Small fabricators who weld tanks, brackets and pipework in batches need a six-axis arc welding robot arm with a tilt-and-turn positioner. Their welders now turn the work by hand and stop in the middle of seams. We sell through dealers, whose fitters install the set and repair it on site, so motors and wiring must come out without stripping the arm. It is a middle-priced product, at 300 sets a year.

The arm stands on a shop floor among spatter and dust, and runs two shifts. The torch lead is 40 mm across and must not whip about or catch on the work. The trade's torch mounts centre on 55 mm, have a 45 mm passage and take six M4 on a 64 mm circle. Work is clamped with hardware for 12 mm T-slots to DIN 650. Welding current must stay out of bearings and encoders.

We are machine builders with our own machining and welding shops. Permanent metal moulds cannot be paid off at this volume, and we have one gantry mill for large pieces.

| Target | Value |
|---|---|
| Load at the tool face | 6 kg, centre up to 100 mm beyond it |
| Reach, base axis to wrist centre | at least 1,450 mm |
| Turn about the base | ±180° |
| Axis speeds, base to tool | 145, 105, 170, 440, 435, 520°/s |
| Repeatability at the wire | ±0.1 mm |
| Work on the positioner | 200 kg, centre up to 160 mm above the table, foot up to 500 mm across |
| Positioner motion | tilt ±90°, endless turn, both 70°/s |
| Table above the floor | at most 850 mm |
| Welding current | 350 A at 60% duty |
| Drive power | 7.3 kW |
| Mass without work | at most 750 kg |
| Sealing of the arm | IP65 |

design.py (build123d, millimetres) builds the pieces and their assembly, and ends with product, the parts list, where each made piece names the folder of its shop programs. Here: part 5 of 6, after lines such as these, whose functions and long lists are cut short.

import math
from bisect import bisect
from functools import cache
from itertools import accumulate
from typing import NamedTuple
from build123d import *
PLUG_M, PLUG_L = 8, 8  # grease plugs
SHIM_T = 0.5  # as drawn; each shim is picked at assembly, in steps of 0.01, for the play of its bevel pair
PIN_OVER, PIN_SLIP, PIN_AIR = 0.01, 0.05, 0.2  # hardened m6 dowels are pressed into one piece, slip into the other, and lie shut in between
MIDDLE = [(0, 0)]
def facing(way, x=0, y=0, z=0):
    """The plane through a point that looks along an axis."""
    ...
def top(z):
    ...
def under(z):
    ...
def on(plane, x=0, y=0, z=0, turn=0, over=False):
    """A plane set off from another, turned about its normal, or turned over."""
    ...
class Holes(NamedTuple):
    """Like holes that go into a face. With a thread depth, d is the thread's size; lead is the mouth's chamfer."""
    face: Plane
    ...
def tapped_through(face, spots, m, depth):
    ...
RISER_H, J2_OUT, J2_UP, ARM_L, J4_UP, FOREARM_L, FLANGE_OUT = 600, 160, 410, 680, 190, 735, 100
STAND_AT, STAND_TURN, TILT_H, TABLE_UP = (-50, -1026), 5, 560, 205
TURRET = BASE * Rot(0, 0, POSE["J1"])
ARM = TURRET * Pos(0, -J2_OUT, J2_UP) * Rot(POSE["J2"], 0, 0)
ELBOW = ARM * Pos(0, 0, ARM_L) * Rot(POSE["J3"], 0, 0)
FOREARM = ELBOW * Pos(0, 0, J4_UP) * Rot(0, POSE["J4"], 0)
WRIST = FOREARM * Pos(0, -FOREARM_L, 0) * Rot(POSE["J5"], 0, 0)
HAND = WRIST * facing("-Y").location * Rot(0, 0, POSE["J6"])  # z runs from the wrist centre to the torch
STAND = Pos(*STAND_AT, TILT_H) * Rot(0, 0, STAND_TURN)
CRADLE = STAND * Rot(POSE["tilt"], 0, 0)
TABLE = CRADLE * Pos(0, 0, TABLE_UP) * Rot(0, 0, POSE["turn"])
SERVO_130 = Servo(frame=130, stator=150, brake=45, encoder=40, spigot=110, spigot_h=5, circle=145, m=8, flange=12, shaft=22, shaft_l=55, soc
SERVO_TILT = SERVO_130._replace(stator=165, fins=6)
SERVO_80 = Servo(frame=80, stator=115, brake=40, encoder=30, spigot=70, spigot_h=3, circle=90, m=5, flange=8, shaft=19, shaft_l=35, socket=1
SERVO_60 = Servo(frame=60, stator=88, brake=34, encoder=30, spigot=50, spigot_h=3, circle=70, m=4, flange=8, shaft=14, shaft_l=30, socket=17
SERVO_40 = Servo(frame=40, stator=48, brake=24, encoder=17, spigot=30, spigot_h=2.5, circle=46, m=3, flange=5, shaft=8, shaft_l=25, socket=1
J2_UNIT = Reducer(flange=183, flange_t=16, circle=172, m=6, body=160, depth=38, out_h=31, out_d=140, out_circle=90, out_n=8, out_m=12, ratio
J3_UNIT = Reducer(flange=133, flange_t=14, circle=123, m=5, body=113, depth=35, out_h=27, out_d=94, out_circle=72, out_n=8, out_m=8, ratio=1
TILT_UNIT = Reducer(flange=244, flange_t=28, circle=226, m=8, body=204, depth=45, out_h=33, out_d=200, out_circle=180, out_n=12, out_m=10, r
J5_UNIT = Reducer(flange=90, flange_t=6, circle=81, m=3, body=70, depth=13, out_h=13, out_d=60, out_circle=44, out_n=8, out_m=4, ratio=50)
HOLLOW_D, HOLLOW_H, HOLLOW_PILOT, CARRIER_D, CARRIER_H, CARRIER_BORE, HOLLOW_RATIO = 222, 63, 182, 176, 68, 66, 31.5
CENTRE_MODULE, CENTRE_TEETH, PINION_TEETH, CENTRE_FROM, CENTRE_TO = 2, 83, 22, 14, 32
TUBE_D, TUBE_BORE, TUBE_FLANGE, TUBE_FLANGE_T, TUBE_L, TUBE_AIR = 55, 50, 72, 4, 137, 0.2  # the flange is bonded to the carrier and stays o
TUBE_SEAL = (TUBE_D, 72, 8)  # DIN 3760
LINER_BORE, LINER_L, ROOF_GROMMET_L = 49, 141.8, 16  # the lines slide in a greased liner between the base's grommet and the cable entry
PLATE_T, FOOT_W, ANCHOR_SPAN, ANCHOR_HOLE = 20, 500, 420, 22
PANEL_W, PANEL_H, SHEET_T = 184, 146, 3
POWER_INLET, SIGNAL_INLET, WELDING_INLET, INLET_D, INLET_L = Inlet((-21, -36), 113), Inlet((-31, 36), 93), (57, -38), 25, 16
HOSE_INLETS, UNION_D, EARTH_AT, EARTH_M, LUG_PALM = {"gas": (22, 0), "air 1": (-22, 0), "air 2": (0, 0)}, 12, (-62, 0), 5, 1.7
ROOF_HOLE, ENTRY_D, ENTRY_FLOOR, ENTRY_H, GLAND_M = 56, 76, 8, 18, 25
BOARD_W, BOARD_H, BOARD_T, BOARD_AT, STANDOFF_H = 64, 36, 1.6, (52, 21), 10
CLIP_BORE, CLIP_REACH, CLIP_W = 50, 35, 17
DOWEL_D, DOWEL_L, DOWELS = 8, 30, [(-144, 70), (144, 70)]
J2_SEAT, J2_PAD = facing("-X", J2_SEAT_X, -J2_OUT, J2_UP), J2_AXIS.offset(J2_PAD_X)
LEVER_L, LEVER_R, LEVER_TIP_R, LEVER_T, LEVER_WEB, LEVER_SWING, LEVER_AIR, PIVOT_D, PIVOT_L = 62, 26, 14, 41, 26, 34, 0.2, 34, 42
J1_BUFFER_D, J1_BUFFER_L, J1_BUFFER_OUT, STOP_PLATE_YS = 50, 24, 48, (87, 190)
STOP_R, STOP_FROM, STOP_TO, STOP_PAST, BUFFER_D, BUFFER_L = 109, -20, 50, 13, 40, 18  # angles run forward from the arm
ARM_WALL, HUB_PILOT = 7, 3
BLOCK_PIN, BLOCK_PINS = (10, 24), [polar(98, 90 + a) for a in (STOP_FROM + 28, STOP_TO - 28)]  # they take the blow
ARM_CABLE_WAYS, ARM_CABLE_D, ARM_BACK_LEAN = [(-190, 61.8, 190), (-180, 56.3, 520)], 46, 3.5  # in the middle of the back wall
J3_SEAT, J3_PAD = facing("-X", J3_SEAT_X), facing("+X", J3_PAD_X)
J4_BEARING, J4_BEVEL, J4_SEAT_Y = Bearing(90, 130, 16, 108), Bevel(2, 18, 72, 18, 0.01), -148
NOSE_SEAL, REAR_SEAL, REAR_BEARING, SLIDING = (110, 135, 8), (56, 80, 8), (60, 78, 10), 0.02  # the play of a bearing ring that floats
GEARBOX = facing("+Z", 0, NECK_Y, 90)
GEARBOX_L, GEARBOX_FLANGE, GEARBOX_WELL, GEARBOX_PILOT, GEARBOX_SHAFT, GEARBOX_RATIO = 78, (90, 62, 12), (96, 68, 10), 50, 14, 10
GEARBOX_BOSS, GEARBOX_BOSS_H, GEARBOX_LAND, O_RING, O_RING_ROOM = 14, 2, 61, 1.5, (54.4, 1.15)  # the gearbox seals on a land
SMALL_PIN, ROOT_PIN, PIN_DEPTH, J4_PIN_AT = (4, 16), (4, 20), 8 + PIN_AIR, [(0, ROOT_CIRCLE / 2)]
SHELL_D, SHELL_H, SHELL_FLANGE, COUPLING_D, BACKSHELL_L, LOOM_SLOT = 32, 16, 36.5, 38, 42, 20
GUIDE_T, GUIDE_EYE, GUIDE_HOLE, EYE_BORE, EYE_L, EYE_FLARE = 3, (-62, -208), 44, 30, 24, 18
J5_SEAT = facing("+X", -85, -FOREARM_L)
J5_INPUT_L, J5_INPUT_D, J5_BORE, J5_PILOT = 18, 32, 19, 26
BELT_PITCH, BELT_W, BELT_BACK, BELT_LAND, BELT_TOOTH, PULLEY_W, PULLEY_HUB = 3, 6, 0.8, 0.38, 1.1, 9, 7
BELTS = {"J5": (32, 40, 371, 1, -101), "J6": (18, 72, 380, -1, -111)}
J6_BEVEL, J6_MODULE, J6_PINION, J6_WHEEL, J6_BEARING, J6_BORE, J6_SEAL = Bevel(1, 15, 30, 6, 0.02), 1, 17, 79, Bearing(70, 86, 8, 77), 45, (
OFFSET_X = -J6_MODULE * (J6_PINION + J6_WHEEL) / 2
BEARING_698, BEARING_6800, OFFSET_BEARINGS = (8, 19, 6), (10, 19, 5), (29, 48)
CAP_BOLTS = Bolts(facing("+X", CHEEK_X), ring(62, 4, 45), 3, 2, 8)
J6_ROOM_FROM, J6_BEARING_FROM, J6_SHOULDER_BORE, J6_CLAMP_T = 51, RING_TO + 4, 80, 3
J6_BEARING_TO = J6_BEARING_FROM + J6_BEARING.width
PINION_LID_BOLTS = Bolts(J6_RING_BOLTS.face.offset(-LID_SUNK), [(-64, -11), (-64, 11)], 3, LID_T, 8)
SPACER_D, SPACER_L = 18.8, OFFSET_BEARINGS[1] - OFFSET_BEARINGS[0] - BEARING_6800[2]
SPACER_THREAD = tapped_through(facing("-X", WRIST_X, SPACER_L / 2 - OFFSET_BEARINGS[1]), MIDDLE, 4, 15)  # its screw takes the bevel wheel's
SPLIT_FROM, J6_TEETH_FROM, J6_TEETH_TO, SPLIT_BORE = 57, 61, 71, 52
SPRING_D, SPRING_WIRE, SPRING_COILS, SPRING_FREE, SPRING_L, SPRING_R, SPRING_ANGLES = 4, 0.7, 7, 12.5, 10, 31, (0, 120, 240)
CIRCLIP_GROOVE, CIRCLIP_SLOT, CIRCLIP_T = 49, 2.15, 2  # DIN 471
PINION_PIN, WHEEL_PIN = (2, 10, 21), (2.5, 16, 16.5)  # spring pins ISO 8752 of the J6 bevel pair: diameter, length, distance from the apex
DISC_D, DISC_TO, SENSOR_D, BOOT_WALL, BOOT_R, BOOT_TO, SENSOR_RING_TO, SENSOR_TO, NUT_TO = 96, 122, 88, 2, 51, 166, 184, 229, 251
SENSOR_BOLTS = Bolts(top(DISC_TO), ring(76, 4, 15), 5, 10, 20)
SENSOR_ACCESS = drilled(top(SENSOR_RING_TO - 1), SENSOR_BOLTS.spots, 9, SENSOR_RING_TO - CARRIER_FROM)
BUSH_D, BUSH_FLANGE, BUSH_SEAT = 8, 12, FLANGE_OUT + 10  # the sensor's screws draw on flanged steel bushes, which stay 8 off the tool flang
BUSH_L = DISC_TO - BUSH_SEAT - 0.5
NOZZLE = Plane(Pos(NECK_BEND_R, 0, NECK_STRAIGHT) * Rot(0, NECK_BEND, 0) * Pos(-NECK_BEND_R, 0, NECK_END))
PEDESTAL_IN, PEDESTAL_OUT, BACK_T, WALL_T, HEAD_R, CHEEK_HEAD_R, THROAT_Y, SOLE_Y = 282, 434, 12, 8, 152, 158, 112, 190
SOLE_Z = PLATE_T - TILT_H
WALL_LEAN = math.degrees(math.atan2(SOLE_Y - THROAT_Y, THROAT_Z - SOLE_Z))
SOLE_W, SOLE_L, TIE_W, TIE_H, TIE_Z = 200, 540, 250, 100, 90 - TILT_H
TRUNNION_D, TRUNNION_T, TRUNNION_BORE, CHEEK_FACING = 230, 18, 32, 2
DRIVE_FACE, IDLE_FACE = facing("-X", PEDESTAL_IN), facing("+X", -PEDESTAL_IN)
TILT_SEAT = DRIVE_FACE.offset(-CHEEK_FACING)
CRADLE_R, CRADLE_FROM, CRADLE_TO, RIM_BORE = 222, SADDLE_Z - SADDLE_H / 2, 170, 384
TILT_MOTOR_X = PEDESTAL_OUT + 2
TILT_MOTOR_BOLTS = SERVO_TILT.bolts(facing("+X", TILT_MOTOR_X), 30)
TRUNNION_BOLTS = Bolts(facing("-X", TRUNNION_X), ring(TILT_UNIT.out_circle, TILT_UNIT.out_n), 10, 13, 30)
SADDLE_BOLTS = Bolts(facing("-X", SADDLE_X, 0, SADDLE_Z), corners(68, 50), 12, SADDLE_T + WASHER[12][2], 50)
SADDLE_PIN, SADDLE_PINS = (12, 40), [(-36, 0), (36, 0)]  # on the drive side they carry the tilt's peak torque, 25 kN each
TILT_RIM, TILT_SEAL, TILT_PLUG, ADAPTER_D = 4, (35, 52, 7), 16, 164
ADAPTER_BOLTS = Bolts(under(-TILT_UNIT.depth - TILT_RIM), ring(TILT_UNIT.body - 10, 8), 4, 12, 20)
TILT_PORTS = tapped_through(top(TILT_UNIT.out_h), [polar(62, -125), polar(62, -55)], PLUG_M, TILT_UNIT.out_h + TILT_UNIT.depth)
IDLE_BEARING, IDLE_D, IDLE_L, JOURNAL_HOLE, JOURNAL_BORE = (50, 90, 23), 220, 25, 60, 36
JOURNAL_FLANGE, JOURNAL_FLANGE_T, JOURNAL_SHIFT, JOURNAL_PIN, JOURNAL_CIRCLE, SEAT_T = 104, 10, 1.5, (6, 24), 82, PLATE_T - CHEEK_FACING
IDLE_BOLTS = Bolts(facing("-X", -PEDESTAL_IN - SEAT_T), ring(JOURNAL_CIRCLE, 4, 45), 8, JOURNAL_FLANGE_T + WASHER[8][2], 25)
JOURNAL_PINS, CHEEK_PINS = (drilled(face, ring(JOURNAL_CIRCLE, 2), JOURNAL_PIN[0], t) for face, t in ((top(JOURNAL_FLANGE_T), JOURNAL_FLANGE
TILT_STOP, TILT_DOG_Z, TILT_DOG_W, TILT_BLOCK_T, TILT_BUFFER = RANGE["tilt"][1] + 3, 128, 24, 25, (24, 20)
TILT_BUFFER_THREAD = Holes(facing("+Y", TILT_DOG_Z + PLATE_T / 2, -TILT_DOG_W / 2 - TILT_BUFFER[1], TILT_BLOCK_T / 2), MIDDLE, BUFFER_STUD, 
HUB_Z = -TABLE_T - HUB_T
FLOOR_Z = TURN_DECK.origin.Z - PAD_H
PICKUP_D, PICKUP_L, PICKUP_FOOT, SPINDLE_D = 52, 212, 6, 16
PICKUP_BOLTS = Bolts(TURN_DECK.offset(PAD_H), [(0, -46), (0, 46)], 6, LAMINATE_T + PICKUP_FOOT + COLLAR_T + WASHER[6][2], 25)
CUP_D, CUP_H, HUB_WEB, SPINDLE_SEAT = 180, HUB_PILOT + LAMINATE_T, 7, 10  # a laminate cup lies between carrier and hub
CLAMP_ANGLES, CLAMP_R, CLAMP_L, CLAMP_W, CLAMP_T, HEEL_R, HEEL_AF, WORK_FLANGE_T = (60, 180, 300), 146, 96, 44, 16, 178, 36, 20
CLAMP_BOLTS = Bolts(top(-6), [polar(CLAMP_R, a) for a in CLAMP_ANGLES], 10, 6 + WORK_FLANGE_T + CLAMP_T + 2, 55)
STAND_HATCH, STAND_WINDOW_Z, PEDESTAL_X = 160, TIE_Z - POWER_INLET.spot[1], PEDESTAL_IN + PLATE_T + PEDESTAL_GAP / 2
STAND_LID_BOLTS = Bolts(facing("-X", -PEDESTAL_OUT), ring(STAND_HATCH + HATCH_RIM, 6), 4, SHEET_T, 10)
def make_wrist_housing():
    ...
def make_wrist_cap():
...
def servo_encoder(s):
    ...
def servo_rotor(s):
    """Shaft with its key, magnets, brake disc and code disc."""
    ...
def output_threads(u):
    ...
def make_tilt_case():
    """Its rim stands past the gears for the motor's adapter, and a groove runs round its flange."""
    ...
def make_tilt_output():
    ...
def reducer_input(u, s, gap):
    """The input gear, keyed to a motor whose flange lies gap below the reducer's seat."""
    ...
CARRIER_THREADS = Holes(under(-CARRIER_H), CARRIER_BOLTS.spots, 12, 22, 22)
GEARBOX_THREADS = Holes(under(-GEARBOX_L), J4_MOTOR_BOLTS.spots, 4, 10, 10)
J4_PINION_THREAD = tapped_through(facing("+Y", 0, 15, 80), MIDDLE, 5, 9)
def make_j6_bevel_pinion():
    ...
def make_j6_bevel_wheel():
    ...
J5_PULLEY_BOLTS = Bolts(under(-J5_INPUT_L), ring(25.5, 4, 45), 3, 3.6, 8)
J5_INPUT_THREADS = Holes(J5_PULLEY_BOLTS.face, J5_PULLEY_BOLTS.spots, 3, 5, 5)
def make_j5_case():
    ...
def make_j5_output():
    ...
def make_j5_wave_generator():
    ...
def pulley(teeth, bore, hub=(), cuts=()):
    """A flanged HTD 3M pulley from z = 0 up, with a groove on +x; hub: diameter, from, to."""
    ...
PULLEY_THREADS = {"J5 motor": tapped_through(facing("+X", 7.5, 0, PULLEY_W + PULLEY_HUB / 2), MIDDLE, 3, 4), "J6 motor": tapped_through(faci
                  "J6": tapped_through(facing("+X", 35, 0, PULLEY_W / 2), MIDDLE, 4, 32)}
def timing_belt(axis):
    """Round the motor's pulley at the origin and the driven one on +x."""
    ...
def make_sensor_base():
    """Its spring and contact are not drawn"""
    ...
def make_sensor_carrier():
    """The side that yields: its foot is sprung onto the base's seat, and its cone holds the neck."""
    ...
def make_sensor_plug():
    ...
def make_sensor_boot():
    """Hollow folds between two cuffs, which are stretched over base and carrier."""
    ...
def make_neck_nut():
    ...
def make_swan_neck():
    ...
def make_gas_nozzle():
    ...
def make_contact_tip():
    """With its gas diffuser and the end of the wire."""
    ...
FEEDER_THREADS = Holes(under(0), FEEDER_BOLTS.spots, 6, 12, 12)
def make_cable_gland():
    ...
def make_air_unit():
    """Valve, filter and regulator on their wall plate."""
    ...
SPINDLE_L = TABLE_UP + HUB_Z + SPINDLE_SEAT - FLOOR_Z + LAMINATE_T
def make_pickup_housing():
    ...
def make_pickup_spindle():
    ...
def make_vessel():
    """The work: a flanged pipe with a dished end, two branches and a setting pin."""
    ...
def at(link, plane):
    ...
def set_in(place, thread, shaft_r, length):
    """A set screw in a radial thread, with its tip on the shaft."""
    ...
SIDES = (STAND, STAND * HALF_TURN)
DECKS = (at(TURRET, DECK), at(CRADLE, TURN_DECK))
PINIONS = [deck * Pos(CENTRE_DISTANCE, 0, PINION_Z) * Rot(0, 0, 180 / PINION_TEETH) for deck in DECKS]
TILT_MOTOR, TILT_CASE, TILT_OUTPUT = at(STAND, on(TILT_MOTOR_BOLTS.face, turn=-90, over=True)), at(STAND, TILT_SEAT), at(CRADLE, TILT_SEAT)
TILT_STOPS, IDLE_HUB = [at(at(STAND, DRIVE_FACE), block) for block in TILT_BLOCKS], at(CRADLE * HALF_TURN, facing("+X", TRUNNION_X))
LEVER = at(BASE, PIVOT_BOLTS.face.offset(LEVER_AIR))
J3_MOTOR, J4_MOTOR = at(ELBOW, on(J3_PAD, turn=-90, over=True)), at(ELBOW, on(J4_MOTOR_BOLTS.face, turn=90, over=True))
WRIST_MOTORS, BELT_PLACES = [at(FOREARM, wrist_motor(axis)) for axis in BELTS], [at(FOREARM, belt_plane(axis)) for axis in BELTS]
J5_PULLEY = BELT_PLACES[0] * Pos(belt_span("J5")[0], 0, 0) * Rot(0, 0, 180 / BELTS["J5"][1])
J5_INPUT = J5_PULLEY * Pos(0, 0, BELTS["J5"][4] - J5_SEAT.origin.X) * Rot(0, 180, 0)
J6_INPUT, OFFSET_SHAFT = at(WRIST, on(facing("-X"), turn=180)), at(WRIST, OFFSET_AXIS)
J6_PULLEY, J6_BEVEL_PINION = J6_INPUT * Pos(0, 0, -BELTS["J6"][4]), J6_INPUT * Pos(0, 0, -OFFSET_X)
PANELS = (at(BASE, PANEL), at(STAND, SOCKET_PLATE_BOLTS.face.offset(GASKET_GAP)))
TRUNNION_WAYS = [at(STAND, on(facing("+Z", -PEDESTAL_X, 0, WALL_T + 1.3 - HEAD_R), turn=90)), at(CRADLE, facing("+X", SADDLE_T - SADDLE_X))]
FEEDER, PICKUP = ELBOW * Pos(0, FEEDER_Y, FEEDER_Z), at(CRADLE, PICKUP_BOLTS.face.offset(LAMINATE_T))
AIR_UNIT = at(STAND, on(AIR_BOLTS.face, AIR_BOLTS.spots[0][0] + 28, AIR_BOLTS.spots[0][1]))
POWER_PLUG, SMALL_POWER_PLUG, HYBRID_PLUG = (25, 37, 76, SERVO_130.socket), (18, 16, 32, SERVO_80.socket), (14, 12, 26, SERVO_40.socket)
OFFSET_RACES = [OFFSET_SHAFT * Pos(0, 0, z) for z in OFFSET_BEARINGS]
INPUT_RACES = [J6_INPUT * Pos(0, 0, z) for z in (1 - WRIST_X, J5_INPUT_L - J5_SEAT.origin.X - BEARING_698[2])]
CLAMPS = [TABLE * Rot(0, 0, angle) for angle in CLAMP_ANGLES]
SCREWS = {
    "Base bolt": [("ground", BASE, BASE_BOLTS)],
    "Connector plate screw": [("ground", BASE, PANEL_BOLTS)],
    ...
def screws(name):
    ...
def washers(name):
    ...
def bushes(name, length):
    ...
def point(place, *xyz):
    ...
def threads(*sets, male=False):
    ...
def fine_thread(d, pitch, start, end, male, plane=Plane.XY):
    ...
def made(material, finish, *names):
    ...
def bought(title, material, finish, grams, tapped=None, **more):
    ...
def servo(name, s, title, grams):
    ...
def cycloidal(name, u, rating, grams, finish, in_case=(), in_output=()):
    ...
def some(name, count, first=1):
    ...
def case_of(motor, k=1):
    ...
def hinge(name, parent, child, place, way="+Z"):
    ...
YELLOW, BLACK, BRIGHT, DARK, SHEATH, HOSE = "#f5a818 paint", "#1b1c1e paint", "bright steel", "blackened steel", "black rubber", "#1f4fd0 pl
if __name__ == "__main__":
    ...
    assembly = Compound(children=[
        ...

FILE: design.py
        BELT_PLACES[0] * pulley(BELTS["J5"][0], SERVO_40.shaft, (15, PULLEY_W, PULLEY_W + PULLEY_HUB), [PULLEY_THREADS["J5 motor"]]),  # J5 motor pulley-1
        BELT_PLACES[1] * pulley(BELTS["J6"][0], SERVO_40.shaft, (15, -PULLEY_HUB, 0), [PULLEY_THREADS["J6 motor"]]),  # J6 motor pulley-1
        J5_PULLEY * pulley(BELTS["J5"][1], 17, cuts=[Holes(under(0), MIDDLE, J5_INPUT_D, 2), J5_PULLEY_BOLTS.sunk(3.4, top(PULLEY_W)), J5_PULLEY_BOLTS.clear(top(PULLEY_W), PULLEY_W)]),  # J5 pulley-1
        J6_PULLEY * pulley(BELTS["J6"][1], BEARING_698[0], cuts=[PULLEY_THREADS["J6"]]),  # J6 pulley-1
        BELT_PLACES[0] * Pos(0, 0, (PULLEY_W - BELT_W) / 2) * timing_belt("J5"),  # J5 belt-1
        BELT_PLACES[1] * Pos(0, 0, (PULLEY_W - BELT_W) / 2) * timing_belt("J6"),  # J6 belt-1
        *[set_in(place, thread, 3.5, 4) * set_screw(3, 4) for place, thread in zip(BELT_PLACES, PULLEY_THREADS.values())],  # Small set screw
        set_in(J6_PULLEY, PULLEY_THREADS["J6"], 3.5, 10) * set_screw(4, 10),  # Wrist set screw-1
        at(FOREARM, J5_SEAT) * make_j5_case(),  # J5 reducer case-1
        at(WRIST, facing("+X", J5_SEAT.origin.X)) * make_j5_output(),  # J5 reducer output-1
        J5_INPUT * make_j5_wave_generator(),  # J5 wave generator-1
        # Wrist and J6
        WRIST * make_wrist_housing(),  # Wrist housing-1
        at(WRIST, CAP_BOLTS.face) * make_wrist_cap(),  # Wrist cap-1
        at(WRIST, PINION_LID_BOLTS.face) * make_pinion_lid(),  # Pinion lid-1
        J6_INPUT * make_j6_input_shaft(),  # J6 input shaft-1
        *[place * ball_ring(BEARING_698, True) for place in INPUT_RACES],  # Input bearing outer ring
        *[place * ball_ring(BEARING_698, False) for place in INPUT_RACES],  # Input bearing inner ring
        J6_BEVEL_PINION * make_j6_bevel_pinion(),  # J6 bevel pinion-1
        at(J6_BEVEL_PINION, facing("+X", z=PINION_PIN[2])) * spring_pin(*PINION_PIN[:2]),  # Bevel pinion pin-1
        OFFSET_SHAFT * make_j6_bevel_wheel(),  # J6 bevel wheel-1
        at(OFFSET_SHAFT, facing("+X", z=WHEEL_PIN[2])) * spring_pin(*WHEEL_PIN[:2]),  # Bevel wheel pin-1
        OFFSET_SHAFT * make_j6_pinion_shaft(),  # J6 pinion shaft-1
        OFFSET_RACES[0] * Pos(0, 0, -SHIM_T) * sleeve(16, SPACER_D, SHIM_T),  # J6 bevel shim-1
        *[place * ball_ring(BEARING_6800, True) for place in OFFSET_RACES],  # Pinion bearing outer ring
        *[place * ball_ring(BEARING_6800, False) for place in OFFSET_RACES],  # Pinion bearing inner ring
        OFFSET_RACES[0] * Pos(0, 0, BEARING_6800[2]) * make_bearing_spacer(),  # Bearing spacer-1
        set_in(WRIST, SPACER_THREAD, SPACER_D / 2 - OFFSET_X, 10) * set_screw(4, 10),  # Wrist set screw-2
        at(WRIST, facing("-Y", y=6 - J6_ROOM_FROM)) * lip_seal(J6_SEAL),  # J6 seal-1
        HAND * make_j6_gear(),  # J6 gear-1
        HAND * make_j6_split_gear(),  # J6 split gear-1
        *[at(HAND * Rot(0, 0, angle), facing("+Y", SPRING_R, -SPRING_L / 2, J6_TEETH_FROM)) * make_j6_gear_spring() for angle in SPRING_ANGLES],  # J6 gear spring
        HAND * Pos(0, 0, SPLIT_FROM - CIRCLIP_SLOT) * make_circlip(),  # J6 circlip-1
        at(WRIST, facing("-Y")) * make_j6_bearing_seat(),  # J6 bearing seat-1
        at(WRIST, facing("-Y", y=-J6_BEARING_TO)) * make_j6_clamp_ring(),  # J6 clamp ring-1
        at(WRIST, facing("-Y", y=-J6_BEARING_FROM)) * roller_ring(J6_BEARING, True),  # J6 bearing outer ring-1
        at(HAND, top(J6_BEARING_FROM)) * roller_ring(J6_BEARING, False),  # J6 bearing inner ring-1
        HAND * make_tool_flange(),  # Tool flange-1
        # Torch
        HAND * make_insulating_disc(),  # Insulating disc-1
        *[HAND * Pos(*spot, BUSH_SEAT) * make_threaded_bush() for spot in SENSOR_BOLTS.spots],  # Threaded bush
        HAND * make_sensor_base(),  # Collision sensor-1
        HAND * make_sensor_carrier(),  # Sensor carrier-1
        *[at(HAND, on(SENSOR_ACCESS.face, *spot)) * make_sensor_plug() for spot in SENSOR_ACCESS.spots],  # Sensor plug
        HAND * make_sensor_boot(),  # Sensor boot-1
        HAND * make_neck_nut(),  # Neck nut-1
        HAND * make_swan_neck(),  # Swan neck-1
        at(HAND, NOZZLE) * make_gas_nozzle(),  # Gas nozzle-1
        at(HAND, NOZZLE) * make_contact_tip(),  # Contact tip-1
        # Positioner's frame and tilt axis
        *[side * Pos((PEDESTAL_IN + PEDESTAL_OUT) / 2, 0, -TILT_H) * make_pedestal_sole() for side in SIDES],  # Pedestal sole
        at(STAND, DRIVE_FACE.offset(-PLATE_T)) * make_drive_cheek(),  # Drive cheek-1
        at(STAND, IDLE_FACE.offset(-PLATE_T)) * make_idle_cheek(),  # Idle cheek-1
        at(SIDES[0], facing("+X", PEDESTAL_OUT - BACK_T)) * make_drive_back(),  # Drive back-1
        at(SIDES[1], facing("+X", PEDESTAL_OUT - BACK_T)) * make_idle_back(),  # Idle back-1
        *[at(side, facing("+X", PEDESTAL_IN + PLATE_T)) * make_pedestal_head() for side in SIDES],  # Pedestal head
        *[side * Pos(PEDESTAL_X, 0, SOLE_Z) * Rot(0, 0, turn) * Pos(0, SOLE_Y, 0) * Rot(WALL_LEAN, 0, 0) * make_pedestal_wall() for side in SIDES for turn in (0, 180)],  # Pedestal wall
        at(STAND, facing("+X", -PEDESTAL_IN, 0, TIE_Z)) * make_tie_beam(),  # Tie beam-1
        TILT_CASE * make_tilt_case(),  # Tilt reducer case-1
        TILT_OUTPUT * make_tilt_output(),  # Tilt reducer output-1
        TILT_CASE * reducer_input(TILT_UNIT, SERVO_TILT, TILT_MOTOR_X - TILT_SEAT.origin.X),  # Tilt reducer input gear-1
        at(TILT_CASE, ADAPTER_BOLTS.face) * make_tilt_motor_adapter(),  # Tilt motor adapter-1
        at(TILT_CASE, on(ADAPTER_BOLTS.face, z=TILT_SEAL[2] + 0.5, over=True)) * lip_seal(TILT_SEAL),  # Tilt input seal-1
        TILT_OUTPUT * Pos(0, 0, TILT_UNIT.out_h) * set_screw(TILT_PLUG, TILT_PLUG),  # Tilt centre plug-1
        TILT_MOTOR * servo_stator(SERVO_TILT),  # Tilt servo stator-1
        TILT_MOTOR * servo_brake(SERVO_TILT),  # Tilt servo brake-1
        TILT_MOTOR * servo_encoder(SERVO_TILT),  # Tilt servo encoder-1
        at(STAND, on(TILT_MOTOR_BOLTS.face, over=True)) * servo_rotor(SERVO_TILT),  # Tilt servo rotor-1
        *[place * make_tilt_stop_block() for place in TILT_STOPS],  # Tilt stop block
        *[at(place, TILT_BUFFER_THREAD.face) * stud_buffer(*TILT_BUFFER) for place in TILT_STOPS],  # Tilt stop buffer
        IDLE_HUB * make_idle_housing(),  # Idle housing-1
        IDLE_HUB * Pos(0, 0, IDLE_L - IDLE_BEARING[2]) * ball_ring(IDLE_BEARING, True, 2),  # Idle bearing outer ring-1
        IDLE_HUB * Pos(0, 0, IDLE_L - IDLE_BEARING[2]) * ball_ring(IDLE_BEARING, False, 2),  # Idle bearing inner ring-1
        at(STAND, IDLE_BOLTS.face) * make_idle_journal(),  # Idle journal-1
        *washers("Idle bearing screw"),  # Idle bearing washer
        *[at(STAND, on(IDLE_BOLTS.face, *spot, JOURNAL_FLANGE_T - JOURNAL_PIN[1])) * dowel(*JOURNAL_PIN) for spot in JOURNAL_PINS.spots],  # Journal dowel
        at(STAND, STAND_LID_BOLTS.face) * make_pedestal_lid(),  # Pedestal lid-1
        PANELS[1] * make_socket_plate(),  # Socket plate-1
        *[place * make_trunnion_grommet() for place in TRUNNION_WAYS],  # Trunnion grommet
        at(STAND, facing("+X", PEDESTAL_OUT, 0, TIE_Z)) * make_cable_gland(),  # Cable gland-1
        AIR_UNIT * make_air_unit(),  # Air service unit-1
        # Cradle and table
        *[at(CRADLE * Rot(0, 0, turn), TRUNNION_BOLTS.face) * make_trunnion_flange() for turn in (0, 180)],  # Trunnion flange
        *[at(CRADLE, on(SADDLE_BOLTS.face, *spot, PIN_AIR - TRUNNION_T)) * dowel(*SADDLE_PIN) for spot in SADDLE_PINS],  # Saddle dowel
        *[at(CRADLE * Rot(0, 0, turn), SADDLE_BOLTS.face) * make_saddle() for turn in (0, 180)],  # Saddle
        *washers("Saddle screw"),  # Saddle washer
        CRADLE * make_cradle_shell(),  # Cradle shell-1
        CRADLE * Pos(0, 0, FLOOR_Z - BACK_T) * make_cradle_floor(),  # Cradle floor-1
        CRADLE * Pos(0, 0, CRADLE_TO - WALL_T) * make_cradle_rim(),  # Cradle rim-1
        CRADLE * Pos(0, 0, TILT_DOG_Z) * make_tilt_dog(),  # Tilt dog-1
        CRADLE * make_cradle_hatch(),  # Cradle hatch-1
        DECKS[1] * make_table_gear_housing(),  # Table gear housing-1
        at(CRADLE, PICKUP_BOLTS.face) * make_pickup_insulator(),  # Pickup insulator-1
        *bushes("Pickup screw", PICKUP_FOOT - 0.5),  # Pickup bush
        *washers("Pickup screw"),  # Pickup washer
        PICKUP * make_pickup_housing(),  # Current pickup housing-1
        PICKUP * make_pickup_spindle(),  # Current pickup spindle-1
        TABLE * Pos(0, 0, HUB_Z) * make_table_insulator(),  # Table insulator-1
        *bushes("Table hub screw", HUB_WEB - 0.5),  # Table hub bush
        *washers("Table hub screw"),  # Table hub washer
        TABLE * Pos(0, 0, HUB_Z) * make_table_hub(),  # Table hub-1
        TABLE * make_faceplate(),  # Faceplate-1
        *[place * Pos(CLAMP_R, 0, CLAMP_BOLTS.face.origin.Z) * make_t_nut() for place in CLAMPS],  # T-nut
        *[place * Pos(HEEL_R, 0, 0) * Rot(0, 0, 30) * make_heel_block() for place in CLAMPS],  # Heel block
        *[place * Pos(CLAMP_R, 0, WORK_FLANGE_T) * make_strap_clamp() for place in CLAMPS],  # Strap clamp
        *washers("Clamp screw"),  # Clamp washer
        TABLE * Rot(0, 0, -4) * make_vessel(),  # Vessel-1
        # Screws
        *screws("Base bolt"),  # Base bolt
        *screws("Connector plate screw"),  # Connector plate screw
        *screws("Socket screw"),  # Socket screw
        *screws("Board screw"),  # Board screw
        *screws("Battery box screw"),  # Battery box screw
        *screws("Harness clip screw"),  # Harness clip screw
        *screws("Frame earth screw"),  # Frame earth screw
        *screws("Stop plate screw"),  # Stop plate screw

        *screws("Stop pivot screw"),  # Stop pivot screw
        *screws("J1 buffer screw"),  # J1 buffer screw
        *screws("J1 carrier screw"),  # J1 carrier screw
        *screws("J1 case screw"),  # J1 case screw
        *screws("J1 motor screw"),  # J1 motor screw
        *screws("Cable entry screw"),  # Cable entry screw
        *screws("J2 case screw"),  # J2 case screw
        *screws("J2 motor screw"),  # J2 motor screw
        *screws("J2 draw screw"),  # J2 draw screw
        *screws("J2 buffer screw"),  # J2 buffer screw
        *screws("J2 output screw"),  # J2 output screw
        *screws("Stop block screw"),  # Stop block screw
        *screws("J3 buffer screw"),  # J3 buffer screw
        *screws("J3 output screw"),  # J3 output screw
        *screws("Hub lid screw"),  # Hub lid screw
        *screws("J3 case screw"),  # J3 case screw
        *screws("J3 motor screw"),  # J3 motor screw
        *screws("J3 draw screw"),  # J3 draw screw
        *screws("J4 bearing screw"),  # J4 bearing screw
        *screws("J4 gearbox screw"),  # J4 gearbox screw
        *screws("J4 motor screw"),  # J4 motor screw
        *screws("Elbow cover screw"),  # Elbow cover screw
        *screws("Harness bracket screw"),  # Harness bracket screw
        *screws("Receptacle screw"),  # Receptacle screw
        *screws("Feeder bracket screw"),  # Feeder bracket screw
        *screws("Feeder screw"),  # Feeder screw
        *screws("Loop guide screw"),  # Loop guide screw
        *screws("J4 wheel screw"),  # J4 wheel screw
        *screws("Forearm root screw"),  # Forearm root screw
        *screws("J5 case screw"),  # J5 case screw
        *screws("J5 motor screw"),  # J5 motor screw
        *screws("J6 motor screw"),  # J6 motor screw
        *screws("Motor plate screw"),  # Motor plate screw
        *screws("Forearm entry screw"),  # Forearm entry screw
        *screws("Side cover screw"),  # Side cover screw
        *screws("J5 pulley screw"),  # J5 pulley screw
        *screws("Wrist screw"),  # Wrist screw
        *screws("Wrist cap screw"),  # Wrist cap screw
        *screws("J6 bearing screw"),  # J6 bearing screw
        *screws("Pinion lid screw"),  # Pinion lid screw
        *screws("Tool flange screw"),  # Tool flange screw
        *screws("Insulating disc screw"),  # Insulating disc screw
        *screws("Sensor screw"),  # Sensor screw
        *screws("Tilt case screw"),  # Tilt case screw
        *screws("Tilt adapter screw"),  # Tilt adapter screw
        *screws("Tilt stop screw"),  # Tilt stop screw
        *screws("Tilt motor screw"),  # Tilt motor screw
        *screws("Tilt draw screw"),  # Tilt draw screw
        *screws("Idle bearing screw"),  # Idle bearing screw
        *screws("Air unit screw"),  # Air unit screw
        *screws("Socket plate screw"),  # Socket plate screw
        *screws("Pedestal lid screw"),  # Pedestal lid screw
        *screws("Trunnion screw"),  # Trunnion screw
        *screws("Saddle screw"),  # Saddle screw
        *screws("Hatch screw"),  # Hatch screw
        *screws("Turn case screw"),  # Turn case screw
        *screws("Turn motor screw"),  # Turn motor screw
        *screws("Gear housing screw"),  # Gear housing screw
        *screws("Pickup screw"),  # Pickup screw
        *screws("Table hub screw"),  # Table hub screw
        *screws("Faceplate screw"),  # Faceplate screw
        *screws("Clamp screw"),  # Clamp screw
        *screws("Heel screw"),  # Heel screw
    ])

    HOLLOW = f"hollow cycloidal reducer size 50C, with main bearings and lip seal, {HOLLOW_RATIO} to 1, 490 N m, tilting moment 1764 N m"
    PLANETARY = f"planetary gearbox size 60, {GEARBOX_RATIO} to 1, 18 N m, 3 arcmin"
    STRAIN_WAVE = "strain wave reducer, flat hollow unit 20 with crossed roller bearing, 50 to 1, 17 N m, bore 17"
    J4_ROLLERS, J6_ROLLERS = (f"sealed crossed roller bearing {b.bore} x {b.outer} x {b.width}, split outer ring, static {kn} kN" for b, kn in ((J4_BEARING, 45.3), (J6_BEARING, 9.8)))
    SELF_ALIGNING = "sealed self-aligning ball bearing 2210-2RS, 50 x 90 x 23, static 8.15 kN"
    THIN = "thin section bearing 60 x 78 x 10, radial, 11.4 kN"
    SENSOR, TORCH, PICKUP_UNIT = "torch mount with collision sensor, 24 V contact", "air-cooled MIG torch neck 45 degrees, 350 A at 60%", "rotary welding current pickup 400 A"
    FRONT = (STAND, "-Y", 800)
    product = {
        "name": "Six-axis arc welding robot arm with two-axis positioner",
        "yearly": 300,
        "pieces": {
            **made("mild steel S235", BLACK, "Riser foot", "Riser column", "Riser gusset", "Riser top", "Loop guide"),
            **made("structural steel S355", BLACK, "J1 stop plate", "Tilt stop block"),
            **made("cast iron", BLACK, "Base", "Table gear housing"),
            **made("ductile iron", YELLOW, "Turret", "Lower arm"),
            **made("aluminium A356", YELLOW, "Elbow housing", "Elbow cover", "Forearm", "Side cover", "Wrist housing"),
            **made("aluminium 6061-T6", YELLOW, "Wrist cap"),
            **made("aluminium 6061-T6", "aluminium", "Tilt motor adapter", "Motor plate"),
            **made("acetal (POM)", "black plastic", "Guide tube"),
            **made("mild steel S235", YELLOW, "J2 hub lid", "J3 hub lid", "Pinion lid", "Pedestal sole", "Drive cheek", "Idle cheek", "Drive back", "Idle back", "Pedestal head",
                   "Pedestal wall", "Pedestal lid", "Tie beam", "Trunnion flange", "Saddle", "Cradle shell", "Cradle floor", "Cradle rim", "Cradle hatch"),
            **made("mild steel S235", "zinc steel", "Connector plate", "Socket plate"),
            **made("structural steel S355", YELLOW, "Tilt dog"),
            **made("structural steel S355", "zinc steel", "Harness bracket", "Feeder bracket"),
            **made("steel C45", DARK, "Cable tube", "J1 stop lever", "J2 stop block", "Bearing spacer", "Idle housing", "Idle journal", "Strap clamp", "Heel block"),
            **made("alloy steel 42CrMo4", BRIGHT, "J1 stop pivot", "J4 shaft", "J4 seal ring", "J6 input shaft", "Tool flange"),
            **made("steel C45", BRIGHT, "J4 clamp ring", "J6 bearing seat", "J6 clamp ring"),
            **made("case-hardening steel 16MnCr5", BRIGHT, "Motor pinion", "J6 pinion shaft", "J6 gear", "J6 split gear"),
            **made("spring steel", BRIGHT, "J4 wheel shim", "J6 gear spring"),
            **made("structural steel S355", BRIGHT, "Table hub", "Faceplate"),
            **made("rubber NBR", "black rubber", "Connector gasket", "Side gasket"),
            **made("phenolic laminate", "black plastic", "Insulating disc", "Feeder insulator", "Pickup insulator", "Table insulator"),
            **made("FR4", "green plastic", "Battery board"),
            **servo("Large servo", SERVO_130, "1.5 kW, 4.8 N m, peak 14.3 N m, 3000 rpm, brake 24 V 12 N m, with shaft oil seal", 8800),
            **servo("Tilt servo", SERVO_TILT, "1.5 kW, 7.16 N m, peak 21.5 N m, 2000 rpm, brake 24 V 12 N m", 9800),
            **servo("J3 servo", SERVO_80, "1 kW, 3.2 N m, peak 9.6 N m, 3000 rpm, brake 24 V 3.8 N m, with shaft oil seal", 3900),
            **servo("J4 servo", SERVO_60, "400 W, 1.27 N m, peak 3.8 N m, 3000 rpm, brake 24 V 1.5 N m", 1700),
            **servo("Wrist servo", SERVO_40, "100 W, 0.32 N m, peak 0.95 N m, 5000 rpm at most, brake 24 V 0.35 N m", 600),
            "Hollow reducer case": bought(HOLLOW, "alloy steel", BLACK, 5200),
            "Hollow reducer carrier": bought(HOLLOW, "alloy steel", DARK, 8400, threads(CARRIER_THREADS)),
            "Hollow reducer centre gear": bought(HOLLOW, "alloy steel", BRIGHT, 2900),
            **cycloidal("J2 reducer", J2_UNIT, "size 60N, 600 N m, tilting moment 2000 N m", 8900, DARK),
            **cycloidal("J3 reducer", J3_UNIT, "size 25N, 245 N m, tilting moment 784 N m", 4000, DARK),
            **cycloidal("Tilt reducer", TILT_UNIT, "size 110E, 1078 N m, tilting moment 2940 N m", 18000, DARK, [ADAPTER_BOLTS.tapped()],
                        [TILT_PORTS, tapped_through(TILT_PORTS.face, MIDDLE, TILT_PLUG, TILT_PLUG + 4)]),
            "J4 gearbox case": bought(PLANETARY, "alloy steel", DARK, 650, threads(GEARBOX_THREADS)),
            "J4 gearbox input": bought(PLANETARY, "alloy steel", BRIGHT, 120),
            "J4 gearbox output": bought(PLANETARY, "alloy steel", BRIGHT, 330),
            "J5 reducer case": bought(STRAIN_WAVE, "alloy steel", "grey steel", 480),
            "J5 reducer output": bought(STRAIN_WAVE, "bearing steel", BRIGHT, 240, threads(output_threads(J5_UNIT))),
            "J5 wave generator": bought(STRAIN_WAVE, "alloy steel", BRIGHT, 110, threads(J5_INPUT_THREADS)),
            "J4 bevel wheel": bought("hardened and ground bevel gear, module 2, 72 teeth", "case-hardening steel 16MnCr5", BRIGHT, 970),
            "J4 bevel pinion": bought("hardened and ground bevel pinion, module 2, 18 teeth", "case-hardening steel 16MnCr5", BRIGHT, 140, threads(J4_PINION_THREAD)),
            "J6 bevel wheel": bought("hardened and ground bevel gear, module 1, 30 teeth", "case-hardening steel 16MnCr5", BRIGHT, 32),
            "J6 bevel pinion": bought("hardened and ground bevel pinion, module 1, 15 teeth", "case-hardening steel 16MnCr5", BRIGHT, 9),
            "J5 motor pulley": bought("timing pulley HTD 3M, 32 teeth, 6 mm belt, bore 8", "aluminium 6061", "aluminium", 18, threads(PULLEY_THREADS["J5 motor"])),
            "J6 motor pulley": bought("timing pulley HTD 3M, 18 teeth, 6 mm belt, bore 8", "aluminium 6061", "aluminium", 7, threads(PULLEY_THREADS["J6 motor"])),
            "J5 pulley": bought("timing pulley HTD 3M, 40 teeth, 6 mm belt, for face mounting", "aluminium 6061", "aluminium", 17),
            "J6 pulley": bought("timing pulley HTD 3M, 72 teeth, 6 mm belt, bore 8", "aluminium 6061", "aluminium", 85, threads(PULLEY_THREADS["J6"])),
            **{f"{axis} belt": bought(f"timing belt HTD 3M, 3 mm pitch, {BELT_W} wide, endless, {belt[2] * BELT_PITCH} long", "rubber", SHEATH, 15, flexible=True) for axis, belt in BELTS.items()},
            "J4 bearing outer ring": bought(J4_ROLLERS, "bearing steel", "ground steel", 430),
            "J4 bearing inner ring": bought(J4_ROLLERS, "bearing steel", "ground steel", 320),
            "J6 bearing outer ring": bought(J6_ROLLERS, "bearing steel", "ground steel", 55),
            "J6 bearing inner ring": bought(J6_ROLLERS, "bearing steel", "ground steel", 45),
            "Idle bearing outer ring": bought(SELF_ALIGNING, "bearing steel", "ground steel", 370),
            "Idle bearing inner ring": bought(SELF_ALIGNING, "bearing steel", "ground steel", 200),
            "J4 rear bearing outer ring": bought(THIN, "bearing steel", "ground steel", 60),
            "J4 rear bearing inner ring": bought(THIN, "bearing steel", "ground steel", 43),
            **{f"{name} {side} ring": {"bought": size} for name, size in (("Input bearing", "BEARING 698"), ("Pinion bearing", "BEARING 6800")) for side in ("outer", "inner")},
            **{name: bought("rotary shaft seal {} x {} x {}, type A, nbr".format(*size), "rubber", SHEATH, grams)
               for name, size, grams in (("Tube seal", TUBE_SEAL, 36), ("J4 front seal", NOSE_SEAL, 60), ("J4 rear seal", REAR_SEAL, 38), ("J6 seal", J6_SEAL, 9), ("Tilt input seal", TILT_SEAL, 16))},
            "Gearbox O-ring": {"bought": f"ORING {GEARBOX_PILOT}x{O_RING}"},
            "J4 pinion shim": bought("arbor shim with keyway, 14 x 24 x 0.5", "steel", BRIGHT, 1.1),
            "J6 bevel shim": bought("bearing shim 16 x 18.8 x 0.5", "steel", BRIGHT, 0.3),
            "J6 circlip": bought("shaft circlip DIN 471 52 x 2, groove 49 x 2.15", "spring steel", "oiled spring steel", 11, flexible=True),
            "J1 stop buffer": bought(f"stop buffer {J1_BUFFER_D} x {J1_BUFFER_L}, urethane on a steel bush", "steel", "#6b5a2c plastic", 85),
            "J2 stop buffer": bought(f"stop buffer {BUFFER_D} x {BUFFER_L}, urethane on a steel bush", "steel", "#6b5a2c plastic", 45),
            "J3 stop buffer": bought("stop buffer 32 x 36, urethane on a steel bush", "steel", "#6b5a2c plastic", 90),
            "J3 end buffer": bought("stop buffer 30 x 30, urethane on a steel plate with stud M8, 50 J at 9 kN", "steel", "#6b5a2c plastic", 45, fine_thread(8, 1.25, 0, -15, True)),
            "Tilt stop buffer": bought("stop buffer 24 x 20, urethane on a steel plate with stud M8", "steel", "black plastic", 20, fine_thread(8, 1.25, 0, -10, True)),
            "Power plug": bought("angled circular connector M23, keyed, 6 poles, 500 V 30 A", "zinc", "nickel", 150, fine_thread(POWER_PLUG[3], 1, 0, -5, True)),
            "Signal plug": bought("angled circular connector, keyed, 9 poles, 60 V 3 A", "zinc", "nickel", 100, fine_thread(12, 1, 0, -5, True)),
            "Small plug": bought("angled signal connector M12, A-coded, 8 screened poles, 30 V 2 A", "PA6", "black plastic", 14, fine_thread(12, 1, 0, -5, True)),
            "Small power plug": bought("angled power connector M17, keyed, 6 poles and earth, 630 V 14 A", "zinc", "black plastic", 45, fine_thread(SMALL_POWER_PLUG[3], 1, 0, -5, True)),
            "Hybrid plug": bought("angled hybrid motor connector M12, keyed, 4 poles 250 V 6 A and 8 screened poles 30 V 1 A", "zinc", "nickel", 22, fine_thread(12, 1, 0, -5, True)),
            "Power socket": bought("heavy-duty rectangular connector 16B, bulkhead housing, 40 poles and earth, 500 V 16 A, IP65", "aluminium", "grey paint", 260),
            "Signal socket": bought("heavy-duty rectangular connector 10B, bulkhead housing, 42 poles and earth, 250 V 10 A, IP65", "aluminium", "grey paint", 200),
            "Welding socket": bought("insulated welding panel socket for 70 to 95 mm2, 13 mm pin, 500 A", "PA6-GF30", "black plastic", 110, fine_thread(INLET_D, 1.5, 0, -INLET_L, True)),
            "Harness connector": bought("circular plug, shell 22, 55 sockets, 600 V 7.5 A, screw coupling, split angled backshell with clamp, IP67", "aluminium", "nickel", 160,
                                        fine_thread(SHELL_D, 1.5, 6, SHELL_H, False)),
            "Harness receptacle": bought("circular flange receptacle, shell 22, 55 pins, 600 V 7.5 A, sealed backshell, IP67", "aluminium", "nickel", 95, fine_thread(SHELL_D, 1.5, SHELL_H, 6, True)),
            "Lock nut": bought("lock nut M25 x 1.5", "brass", "nickel", 10, fine_thread(INLET_D, 1.5, 0, 4, False)),
            "Bulkhead union": bought("push-in bulkhead union for 6 mm tube", "brass", "brass", 22, fine_thread(UNION_D, 1, 0, -INLET_L, True)),
            "Union nut": bought("lock nut M12 x 1", "brass", "brass", 3, fine_thread(UNION_D, 1, 0, 4, False)),
            "Air outlet": bought("self-closing push-in fitting M5 with hose tail", "brass", "nickel", 7, fine_thread(5, 0.8, 0, -10, True)),
            "Cable gland": bought("brass cable gland M25 x 1.5 with multiple seal", "brass", "nickel", 62, fine_thread(GLAND_M, 1.5, 0, -8, True)),
            "Cable entry": bought("split cable entry plate with nine rubber grommets, strain relief", "PA6", "black plastic", 75),
            "Forearm entry": bought("split angled cable entry with rubber insert for five lines, strain relief, IP65", "aluminium", "aluminium", 40),
            "Base grommet": bought(f"rubber grommet bush for a {ROOF_HOLE} mm hole, bore {LINER_BORE}", "rubber", SHEATH, 13),
            "Tube liner": bought(f"PTFE sleeve {LINER_BORE} x {TUBE_BORE}, {LINER_L} long", "PTFE", "white plastic", 21),
            "Harness clip": bought(f"rubber-lined P-clip {CLIP_BORE}, band 15, DIN 3016", "steel", "zinc steel", 32),
            "Clip insert": bought(f"slit rubber clamp insert {CLIP_BORE}, nine lines", "rubber", SHEATH, 23),
            "Guide grommet": bought(f"split snap-in guide bush for a {GUIDE_HOLE} mm hole, flared bore {EYE_BORE}, {GUIDE_T} mm wall", "PA6", "black plastic", 18),
            **{f"{name} bush": bought(f"insulating flanged bush for M{m}, glass epoxy G10", "FR4", "green plastic", grams) for name, m, grams in (("Feeder", 6, 0.7), ("Pickup", 6, 0.8), ("Table hub", 12, 2.2))},
            "Threaded bush": bought("flanged press-in threaded bush M5, knurled, 8 x 13.5", "steel", "zinc steel", 4, fine_thread(5, 0.8, BUSH_L, -2, False)),
            "Arm grommet": bought(f"slit rubber grommet for a {ARM_CABLE_D} mm hole, five lines, {ARM_WALL} mm wall", "rubber", SHEATH, 11),
            "Trunnion grommet": bought(f"slit rubber grommet bush for a {TRUNNION_BORE} mm hole, three lines", "rubber", SHEATH, 13),
            "Cable tie": bought("cable tie 3.6 x 140, nylon, 180 N", "PA6", "white plastic", 0.4, flexible=True),
            "Earth lug": bought("bare ring terminal 4 mm2, M5", "copper, tinned", "tin", 1.5),
            **{name: bought(f"slotted spring pin ISO 8752 {d} x {length}, heavy duty, {kn} kN", "spring steel", "oiled spring steel", grams, flexible=True)
               for name, (d, length, _), kn, grams in (("Bevel pinion pin", PINION_PIN, 2.82, 0.15), ("Bevel wheel pin", WHEEL_PIN, 4.38, 0.37))},
            "Standoff": bought("male-female hexagon standoff M3 x 10 + 3", "brass", "brass", 2, fine_thread(3, 0.5, 0, -SHEET_T, True) + fine_thread(3, 0.5, STANDOFF_H, STANDOFF_H - 6, False)),
            "Battery box": bought("battery box with two lithium cells ER14505, 3.6 V 5.2 Ah, encoder backup", "ABS", "black plastic", 62),
            "Wire feeder": bought("four-roll wire feeder 24 V 90 W with gas valve", "aluminium", BLACK, 2800, threads(FEEDER_THREADS)),
            "Collision sensor": bought(SENSOR, "aluminium", "aluminium", 400),
            "Sensor carrier": bought(SENSOR, "aluminium", "aluminium", 650, fine_thread(32, 1.5, SENSOR_TO, NUT_TO - 6, True)),
            "Sensor plug": bought(f"push-in hole plug {SENSOR_ACCESS.d} mm, domed head", "silicone rubber", "light grey plastic", 0.8),
            "Sensor boot": bought(SENSOR, "rubber", SHEATH, 70),
            "Neck nut": bought(TORCH, "PA6-GF30", "white plastic", 35, fine_thread(32, 1.5, SENSOR_TO + 0.5, NUT_TO - 4, False)),
            "Swan neck": bought(TORCH, "brass", "brass", 330),
            "Gas nozzle": bought(TORCH, "copper", "copper", 66),
            "Contact tip": bought(TORCH, "copper", "copper", 32),
            "Current pickup housing": bought(PICKUP_UNIT, "aluminium", "aluminium", 1300),
            "Current pickup spindle": bought(PICKUP_UNIT, "brass", "brass", 1450, fine_thread(SPINDLE_D, 2, -SPINDLE_L, -SPINDLE_L - SPINDLE_D, True)),  # goes in with thread lock
            "Air service unit": bought("air filter regulator G1/4 with shut-off valve", "aluminium", "dark grey paint", 420),
            "T-nut": bought("T-slot nut DIN 508 M10 x 12", "steel", DARK, 20, fine_thread(10, 1.5, 1, -13, False)),
            "Vessel": bought("flanged steel vessel, the work to be welded", "steel", "#7d7068 paint", 18000, prop=True),
            "Dowel": {"bought": f"ISO2338 {DOWEL_D}x{DOWEL_L}"},
            **{name: bought(f"hardened dowel pin {d} m6 x {length}, steel, ISO 8734", "steel", "ground steel", round(0.0062 * d * d * length, 1))
               for name, (d, length) in (("Small dowel", SMALL_PIN), ("Forearm dowel", ROOT_PIN), ("Stop block dowel", BLOCK_PIN), ("Saddle dowel", SADDLE_PIN), ("Journal dowel", JOURNAL_PIN))},
            **{f"{name} washer": {"bought": f"ISO7089 M{SCREWS[name + ' screw'][0][2].m}"} for name in ("Clamp", "Saddle", "Feeder", "Pickup", "Table hub", "Motor plate", "Idle bearing", "Frame earth")},
            "Tilt centre plug": {"bought": f"ISO4026 M{TILT_PLUG}x{TILT_PLUG} thread sealant"},
            "Screw plug": {"bought": f"ISO4026 M{PLUG_M}x{PLUG_L} thread sealant", "finish": YELLOW},
            "Pinion set screw": {"bought": "ISO4026 M6x6 thread lock"},
            "Bevel set screw": {"bought": "ISO4026 M5x8 thread lock"},
            "Wrist set screw": {"bought": "ISO4026 M4x10 thread lock"},
            "Small set screw": {"bought": "ISO4026 M3x4 thread lock"},
            "Earth screw": {"bought": f"ISO4762 M{EARTH_M}x12"},
            "Earth nut": {"bought": f"ISO7040 M{EARTH_M}"},
            # Screws that clamp less than their diameter stretch too little to stay tight, and go in with thread lock
            **{name: {"bought": f"ISO4762 M{b.m}x{b.length}" + " thread lock" * (b.grip < b.m),
                      "finish": YELLOW if name in ("Trunnion screw", "Hatch screw", "Wrist cap screw") else "zinc steel" if name == "Frame earth screw" else DARK}
               for name, [(_, _, b), *_] in SCREWS.items()},
        },
        "bodies": {
            "ground": ["Riser foot-1"],
            "stop lever": ["J1 stop lever-1"],
            "turret": ["Turret-1", "Hollow reducer case-1", "Tube seal-1", *case_of("Large servo", 1), *case_of("Large servo", 3), "Power plug-1", "Signal plug-1", "Power plug-3",
                       "Signal plug-3", "J2 reducer case-1", *some("J2 stop buffer", 2), *some("Screw plug", 3), *some("Screw plug", 2, 13), "Cable entry-1"],
            "J1 gear": ["Hollow reducer centre gear-1"],
            "J1 rotor": ["Large servo rotor-1", "Motor pinion-1", "Pinion set screw-1"],
            "J2 rotor": ["Large servo rotor-3", "J2 reducer input gear-1"],
            "lower arm": ["Lower arm-1", "J2 reducer output-1", "J3 reducer output-1", "J2 hub lid-1", "J3 hub lid-1", "J2 stop block-1", "J3 stop buffer-1", *some("Screw plug", 2, 4),
                          *some("Arm grommet", 2), *some("Stop block dowel", 2)],
            "J3 rotor": ["J3 servo rotor-1", "J3 reducer input gear-1"],
            "elbow": ["Elbow housing-1", "Elbow cover-1", "J3 reducer case-1", *case_of("J3 servo"), *case_of("J4 servo"), "J4 gearbox case-1", "J4 bearing outer ring-1", "J4 rear bearing outer ring-1",
                      "J4 front seal-1", "J4 rear seal-1", *some("Small plug", 2), *some("Small power plug", 2), "Harness bracket-1", "Harness connector-1", "Harness receptacle-1", *some("Bulkhead union", 2), *some("Union nut", 2),
                      "Feeder bracket-1", "Wire feeder-1", "Feeder insulator-1", *some("Feeder bush", 3), *some("Feeder washer", 3), "Screw plug-6", *some("Screw plug", 2, 15),
                      *some("Cable tie", 2), "Loop guide-1", "Guide grommet-1", "Gearbox O-ring-1", "J4 clamp ring-1", *some("J3 end buffer", 2)],
            "J4 rotor": ["J4 servo rotor-1", "J4 gearbox input-1"],
            "J4 pinion": ["J4 gearbox output-1", "J4 bevel pinion-1", "J4 pinion shim-1", "Bevel set screw-1"],
            "forearm": ["Forearm-1", "Side gasket-1", "Side cover-1", "Guide tube-1", "J4 shaft-1", "J4 bevel wheel-1", "J4 bearing inner ring-1", "J4 rear bearing inner ring-1", "Forearm entry-1",
                        *some("Air outlet", 2), *some("Motor plate", 2), *case_of("Wrist servo", 1), *case_of("Wrist servo", 2), "J5 belt-1", "J6 belt-1", "J5 reducer case-1", *some("Screw plug", 3, 7),
                        "Screw plug-19", "J4 seal ring-1", "J4 wheel shim-1", "Forearm dowel-1", "Small dowel-1", *some("Hybrid plug", 2), "Cable tie-3",
                        *some("Motor plate washer", 6), "Earth lug-5", "Frame earth washer-3", *some("Screw plug", 2, 22)],
            "J5 rotor": ["Wrist servo rotor-1", "J5 motor pulley-1", "Small set screw-1"],
            "J5 input": ["J5 wave generator-1", "J5 pulley-1", "Input bearing outer ring-2"],
            "wrist": ["Wrist housing-1", "J5 reducer output-1", "Wrist cap-1", "Pinion lid-1", "Input bearing outer ring-1", *some("Pinion bearing outer ring", 2), "Bearing spacer-1", "J6 seal-1",
                      "J6 bearing outer ring-1", "Screw plug-10", *some("Screw plug", 2, 17), "Wrist set screw-2", "J6 bevel shim-1", "J6 bearing seat-1", "J6 clamp ring-1"],
            "J6 rotor": ["Wrist servo rotor-2", "J6 motor pulley-1", "Small set screw-2"],
            "J6 input": ["J6 input shaft-1", "J6 pulley-1", "J6 bevel pinion-1", *some("Input bearing inner ring", 2), "Wrist set screw-1", "Bevel pinion pin-1"],
            "J6 pinion": ["J6 pinion shaft-1", "J6 bevel wheel-1", *some("Pinion bearing inner ring", 2), "Bevel wheel pin-1"],
            "hand": ["Tool flange-1", "J6 gear-1", "J6 bearing inner ring-1", "Insulating disc-1", "Collision sensor-1", "Sensor boot-1", "Neck nut-1", "Swan neck-1", "Gas nozzle-1", "Contact tip-1",
                     "J6 split gear-1", *some("J6 gear spring", 3), "J6 circlip-1", *some("Small dowel", 2, 2), *some("Threaded bush", 4), "Sensor carrier-1", *some("Sensor plug", 4)],
            "tilt rotor": ["Tilt servo rotor-1", "Tilt reducer input gear-1"],
            "cradle": ["Cradle shell-1", "Cradle floor-1", "Cradle rim-1", "Cradle hatch-1", *some("Saddle", 2), *some("Trunnion flange", 2), "Tilt reducer output-1", "Idle bearing outer ring-1",
                       "Table gear housing-1", "Hollow reducer case-2", "Tube seal-2", *case_of("Large servo", 2), "Power plug-2", "Signal plug-2", "Current pickup housing-1", *some("Screw plug", 2, 11),
                       *some("Screw plug", 2, 20), "Tilt centre plug-1", "Trunnion grommet-2", "Idle housing-1", "Tilt dog-1", *some("Saddle dowel", 2), *some("Saddle washer", 8),
                       "Pickup insulator-1", *some("Pickup bush", 2), *some("Pickup washer", 2)],
            "turn gear": ["Hollow reducer centre gear-2"],
            "turn rotor": ["Large servo rotor-2", "Motor pinion-2", "Pinion set screw-2"],
            "table": ["Faceplate-1", "Table hub-1", "Hollow reducer carrier-2", "Cable tube-2", "Current pickup spindle-1", "Vessel-1", "Table insulator-1",
                      *some("Table hub bush", 8), *some("Table hub washer", 8), *[name for piece in ("T-nut", "Heel block", "Strap clamp", "Clamp washer") for name in some(piece, 3)]],
        },
        "joins": [
            # MAG fillet welds
            ["Riser column-1", "Riser foot-1", "weld"], ["Riser top-1", "Riser column-1", "weld"],
            *[[gusset, other, "weld"] for gusset in some("Riser gusset", 4) for other in ("Riser foot-1", "Riser column-1")],
            *[[a, b, "weld"] for k, side in ((1, "Drive"), (2, "Idle")) for a in (f"{side} cheek-1", f"{side} back-1")
              for b in (f"Pedestal sole-{k}", f"Pedestal head-{k}", *some("Pedestal wall", 2, 2 * k - 1))],
            ["Tie beam-1", "Drive cheek-1", "weld"], ["Tie beam-1", "Idle cheek-1", "weld"],
            *[[piece, "Cradle shell-1", "weld"] for piece in ("Cradle floor-1", "Cradle rim-1", "Saddle-1", "Saddle-2", "Tilt dog-1")],
            # Anaerobic adhesive holds and seals the cable tubes
            *[[f"Cable tube-{k}", f"Hollow reducer carrier-{k}", "glue"] for k in (1, 2)],
            *[[grommet, "Lower arm-1", "snap"] for grommet in some("Arm grommet", 2)], ["Guide grommet-1", "Loop guide-1", "snap"], ["J6 circlip-1", "J6 gear-1", "snap"],
            # Pins, rubber bushes, seals, bearing rings and the guide tube are pressed in
            ["Base grommet-1", "Base-1", "press"], ["Clip insert-1", "Harness clip-1", "press"], ["Trunnion grommet-1", "Pedestal head-2", "press"], ["Trunnion grommet-2", "Saddle-2", "press"],
            *[[f"Bevel {gear} pin-1", other, "press"] for gear, shaft in (("pinion", "input"), ("wheel", "pinion")) for other in (f"J6 bevel {gear}-1", f"J6 {shaft} shaft-1")],
            *[[pin, other, "press"] for name, count, other in (("Dowel", 2, "Riser top-1"), ("Stop block dowel", 2, "Lower arm-1"), ("Saddle dowel", 2, "Trunnion flange-1"),
                                                               ("Forearm dowel", 1, "J4 shaft-1"), ("Threaded bush", 4, "Insulating disc-1"), ("Journal dowel", 2, "Idle cheek-1"),
                                                               ("Sensor plug", 4, "Sensor carrier-1")) for pin in some(name, count)],
            *[[pin, other, "press"] for pin, other in zip(some("Small dowel", 3), ("J4 shaft-1", "Tool flange-1", "Insulating disc-1"))],
            ["J4 seal ring-1", "Forearm-1", "press"], ["Tilt input seal-1", "Tilt motor adapter-1", "press"],
            ["Tube seal-1", "Turret-1", "press"], ["Tube seal-2", "Table gear housing-1", "press"], ["J4 front seal-1", "Elbow housing-1", "press"],
            ["J4 rear seal-1", "Elbow cover-1", "press"], ["J6 seal-1", "Wrist housing-1", "press"], ["Guide tube-1", "Forearm-1", "press"],
            ["J4 rear bearing inner ring-1", "J4 shaft-1", "press"], ["Idle bearing outer ring-1", "Idle housing-1", "press"],
            ["Input bearing outer ring-1", "Wrist housing-1", "press"], ["Input bearing outer ring-2", "J5 wave generator-1", "press"],
            ["Input bearing inner ring-1", "J6 input shaft-1", "press"],
            *[[race, "J6 pinion shaft-1", "press"] for race in some("Pinion bearing inner ring", 2)],
            *[[race, "Wrist housing-1", "press"] for race in some("Pinion bearing outer ring", 2)],
        ],
        "joints": [
            hinge("J1", "ground", "turret", TURRET), hinge("J2", "turret", "lower arm", ARM, "+X"), hinge("J3", "lower arm", "elbow", ELBOW, "+X"),
            hinge("J4", "elbow", "forearm", FOREARM, "+Y"), hinge("J5", "forearm", "wrist", WRIST, "+X"), hinge("J6", "wrist", "hand", HAND),
            hinge("tilt", "ground", "cradle", CRADLE, "+X"), hinge("turn", "cradle", "table", TABLE),
            hinge("J1 gear", "turret", "J1 gear", DECKS[0]), hinge("J1 rotor", "turret", "J1 rotor", PINIONS[0]),
            hinge("J2 rotor", "turret", "J2 rotor", at(TURRET, J2_PAD)), hinge("J3 rotor", "elbow", "J3 rotor", at(ELBOW, J3_PAD)),
            hinge("J4 pinion", "elbow", "J4 pinion", at(ELBOW, GEARBOX), "-Z"), hinge("J4 rotor", "elbow", "J4 rotor", J4_MOTOR, "-Z"),
            hinge("J5 input", "forearm", "J5 input", J5_INPUT), hinge("J5 rotor", "forearm", "J5 rotor", WRIST_MOTORS[0], "-Z"),
            hinge("J6 pinion", "wrist", "J6 pinion", OFFSET_RACES[0]), hinge("J6 input", "wrist", "J6 input", INPUT_RACES[0]), hinge("J6 rotor", "forearm", "J6 rotor", WRIST_MOTORS[1]),
            hinge("tilt rotor", "ground", "tilt rotor", at(STAND, TILT_MOTOR_BOLTS.face)),
            hinge("turn gear", "cradle", "turn gear", DECKS[1], "-Z"), hinge("turn rotor", "cradle", "turn rotor", PINIONS[1], "-Z"),
            {**hinge("J1 stop", "ground", "stop lever", LEVER), "range": [-LEVER_SWING, LEVER_SWING]},
        ],
        "followers": [{"joint": "J1 stop", "between": ["J1 stop lever-1", "Turret-1"], "pushed": True}],
        "stops": [{"joint": "J1 stop", "at": end, "between": ["J1 stop lever-1", buffer]} for end, buffer in zip((-LEVER_SWING, LEVER_SWING), some("J1 stop buffer", 2))],
        "couples": [
            {"follows": "J1 gear", "drive": "J1", "ratio": -HOLLOW_RATIO, "between": ["Hollow reducer centre gear-1", "Hollow reducer carrier-1"], "unit": True},
            {"follows": "J1 rotor", "drive": "J1 gear", "ratio": -CENTRE_TEETH / PINION_TEETH, "between": ["Motor pinion-1", "Hollow reducer centre gear-1"]},
            {"follows": "J2 rotor", "drive": "J2", "ratio": J2_UNIT.ratio, "between": ["J2 reducer input gear-1", "J2 reducer output-1"], "unit": True},
            {"follows": "J3 rotor", "drive": "J3", "ratio": -J3_UNIT.ratio, "between": ["J3 reducer input gear-1", "J3 reducer output-1"], "unit": True},
            {"follows": "J4 pinion", "drive": "J4", "ratio": -J4_BEVEL.wheel / J4_BEVEL.pinion, "between": ["J4 bevel pinion-1", "J4 bevel wheel-1"]},
            {"follows": "J4 rotor", "drive": "J4 pinion", "ratio": GEARBOX_RATIO, "between": ["J4 gearbox input-1", "J4 gearbox output-1"], "unit": True},
            {"follows": "J5 input", "drive": "J5", "ratio": -J5_UNIT.ratio, "between": ["J5 wave generator-1", "J5 reducer output-1"], "unit": True},
            {"follows": "J5 rotor", "drive": "J5 input", "between": ["J5 motor pulley-1", "J5 pulley-1"], "belt": "J5 belt-1"},
            {"follows": "J6 pinion", "drive": "J6", "ratio": -J6_WHEEL / J6_PINION, "between": ["J6 pinion shaft-1", "J6 gear-1"]},
            {"follows": "J6 input", "drive": "J6 pinion", "ratio": -J6_BEVEL.wheel / J6_BEVEL.pinion, "between": ["J6 bevel pinion-1", "J6 bevel wheel-1"]},
            {"follows": "J6 rotor", "drive": "J6 input", "between": ["J6 motor pulley-1", "J6 pulley-1"], "belt": "J6 belt-1"},
            {"follows": "tilt rotor", "drive": "tilt", "ratio": TILT_UNIT.ratio, "between": ["Tilt reducer input gear-1", "Tilt reducer output-1"], "unit": True},
            {"follows": "turn gear", "drive": "turn", "ratio": HOLLOW_RATIO, "between": ["Hollow reducer centre gear-2", "Hollow reducer carrier-2"], "unit": True},
            {"follows": "turn rotor", "drive": "turn gear", "ratio": -CENTRE_TEETH / PINION_TEETH, "between": ["Motor pinion-2", "Hollow reducer centre gear-2"]},
        ],
        "drives": [
            {"joint": joint, "by": [f"{motor} stator-{k}", f"{motor} rotor-{k}"], "rated": rated, "peak": peak, "speed": speed, "brake": True, **({"with": "J5"} if joint == "J6" else {})}
            for joint, motor, k, rated, peak, speed in (
                ("J1", "Large servo", 1, 450, 1200, 145), ("J2", "Large servo", 3, 600, 1500, 105), ("J3", "J3 servo", 1, 245, 610, 170), ("J4", "J4 servo", 1, 45, 110, 440),
                ("J5", "Wrist servo", 1, 15, 39, 435), ("J6", "Wrist servo", 2, 10, 18, 520), ("tilt", "Tilt servo", 1, 920, 1800, 70), ("turn", "Large servo", 2, 450, 1200, 70))],
        "tools": [{"on": "Tool flange-1", "at": point(HAND, 0, 0, FLANGE_OUT), "payload_kg": 6}],  # with its centre up to 100 beyond the flange
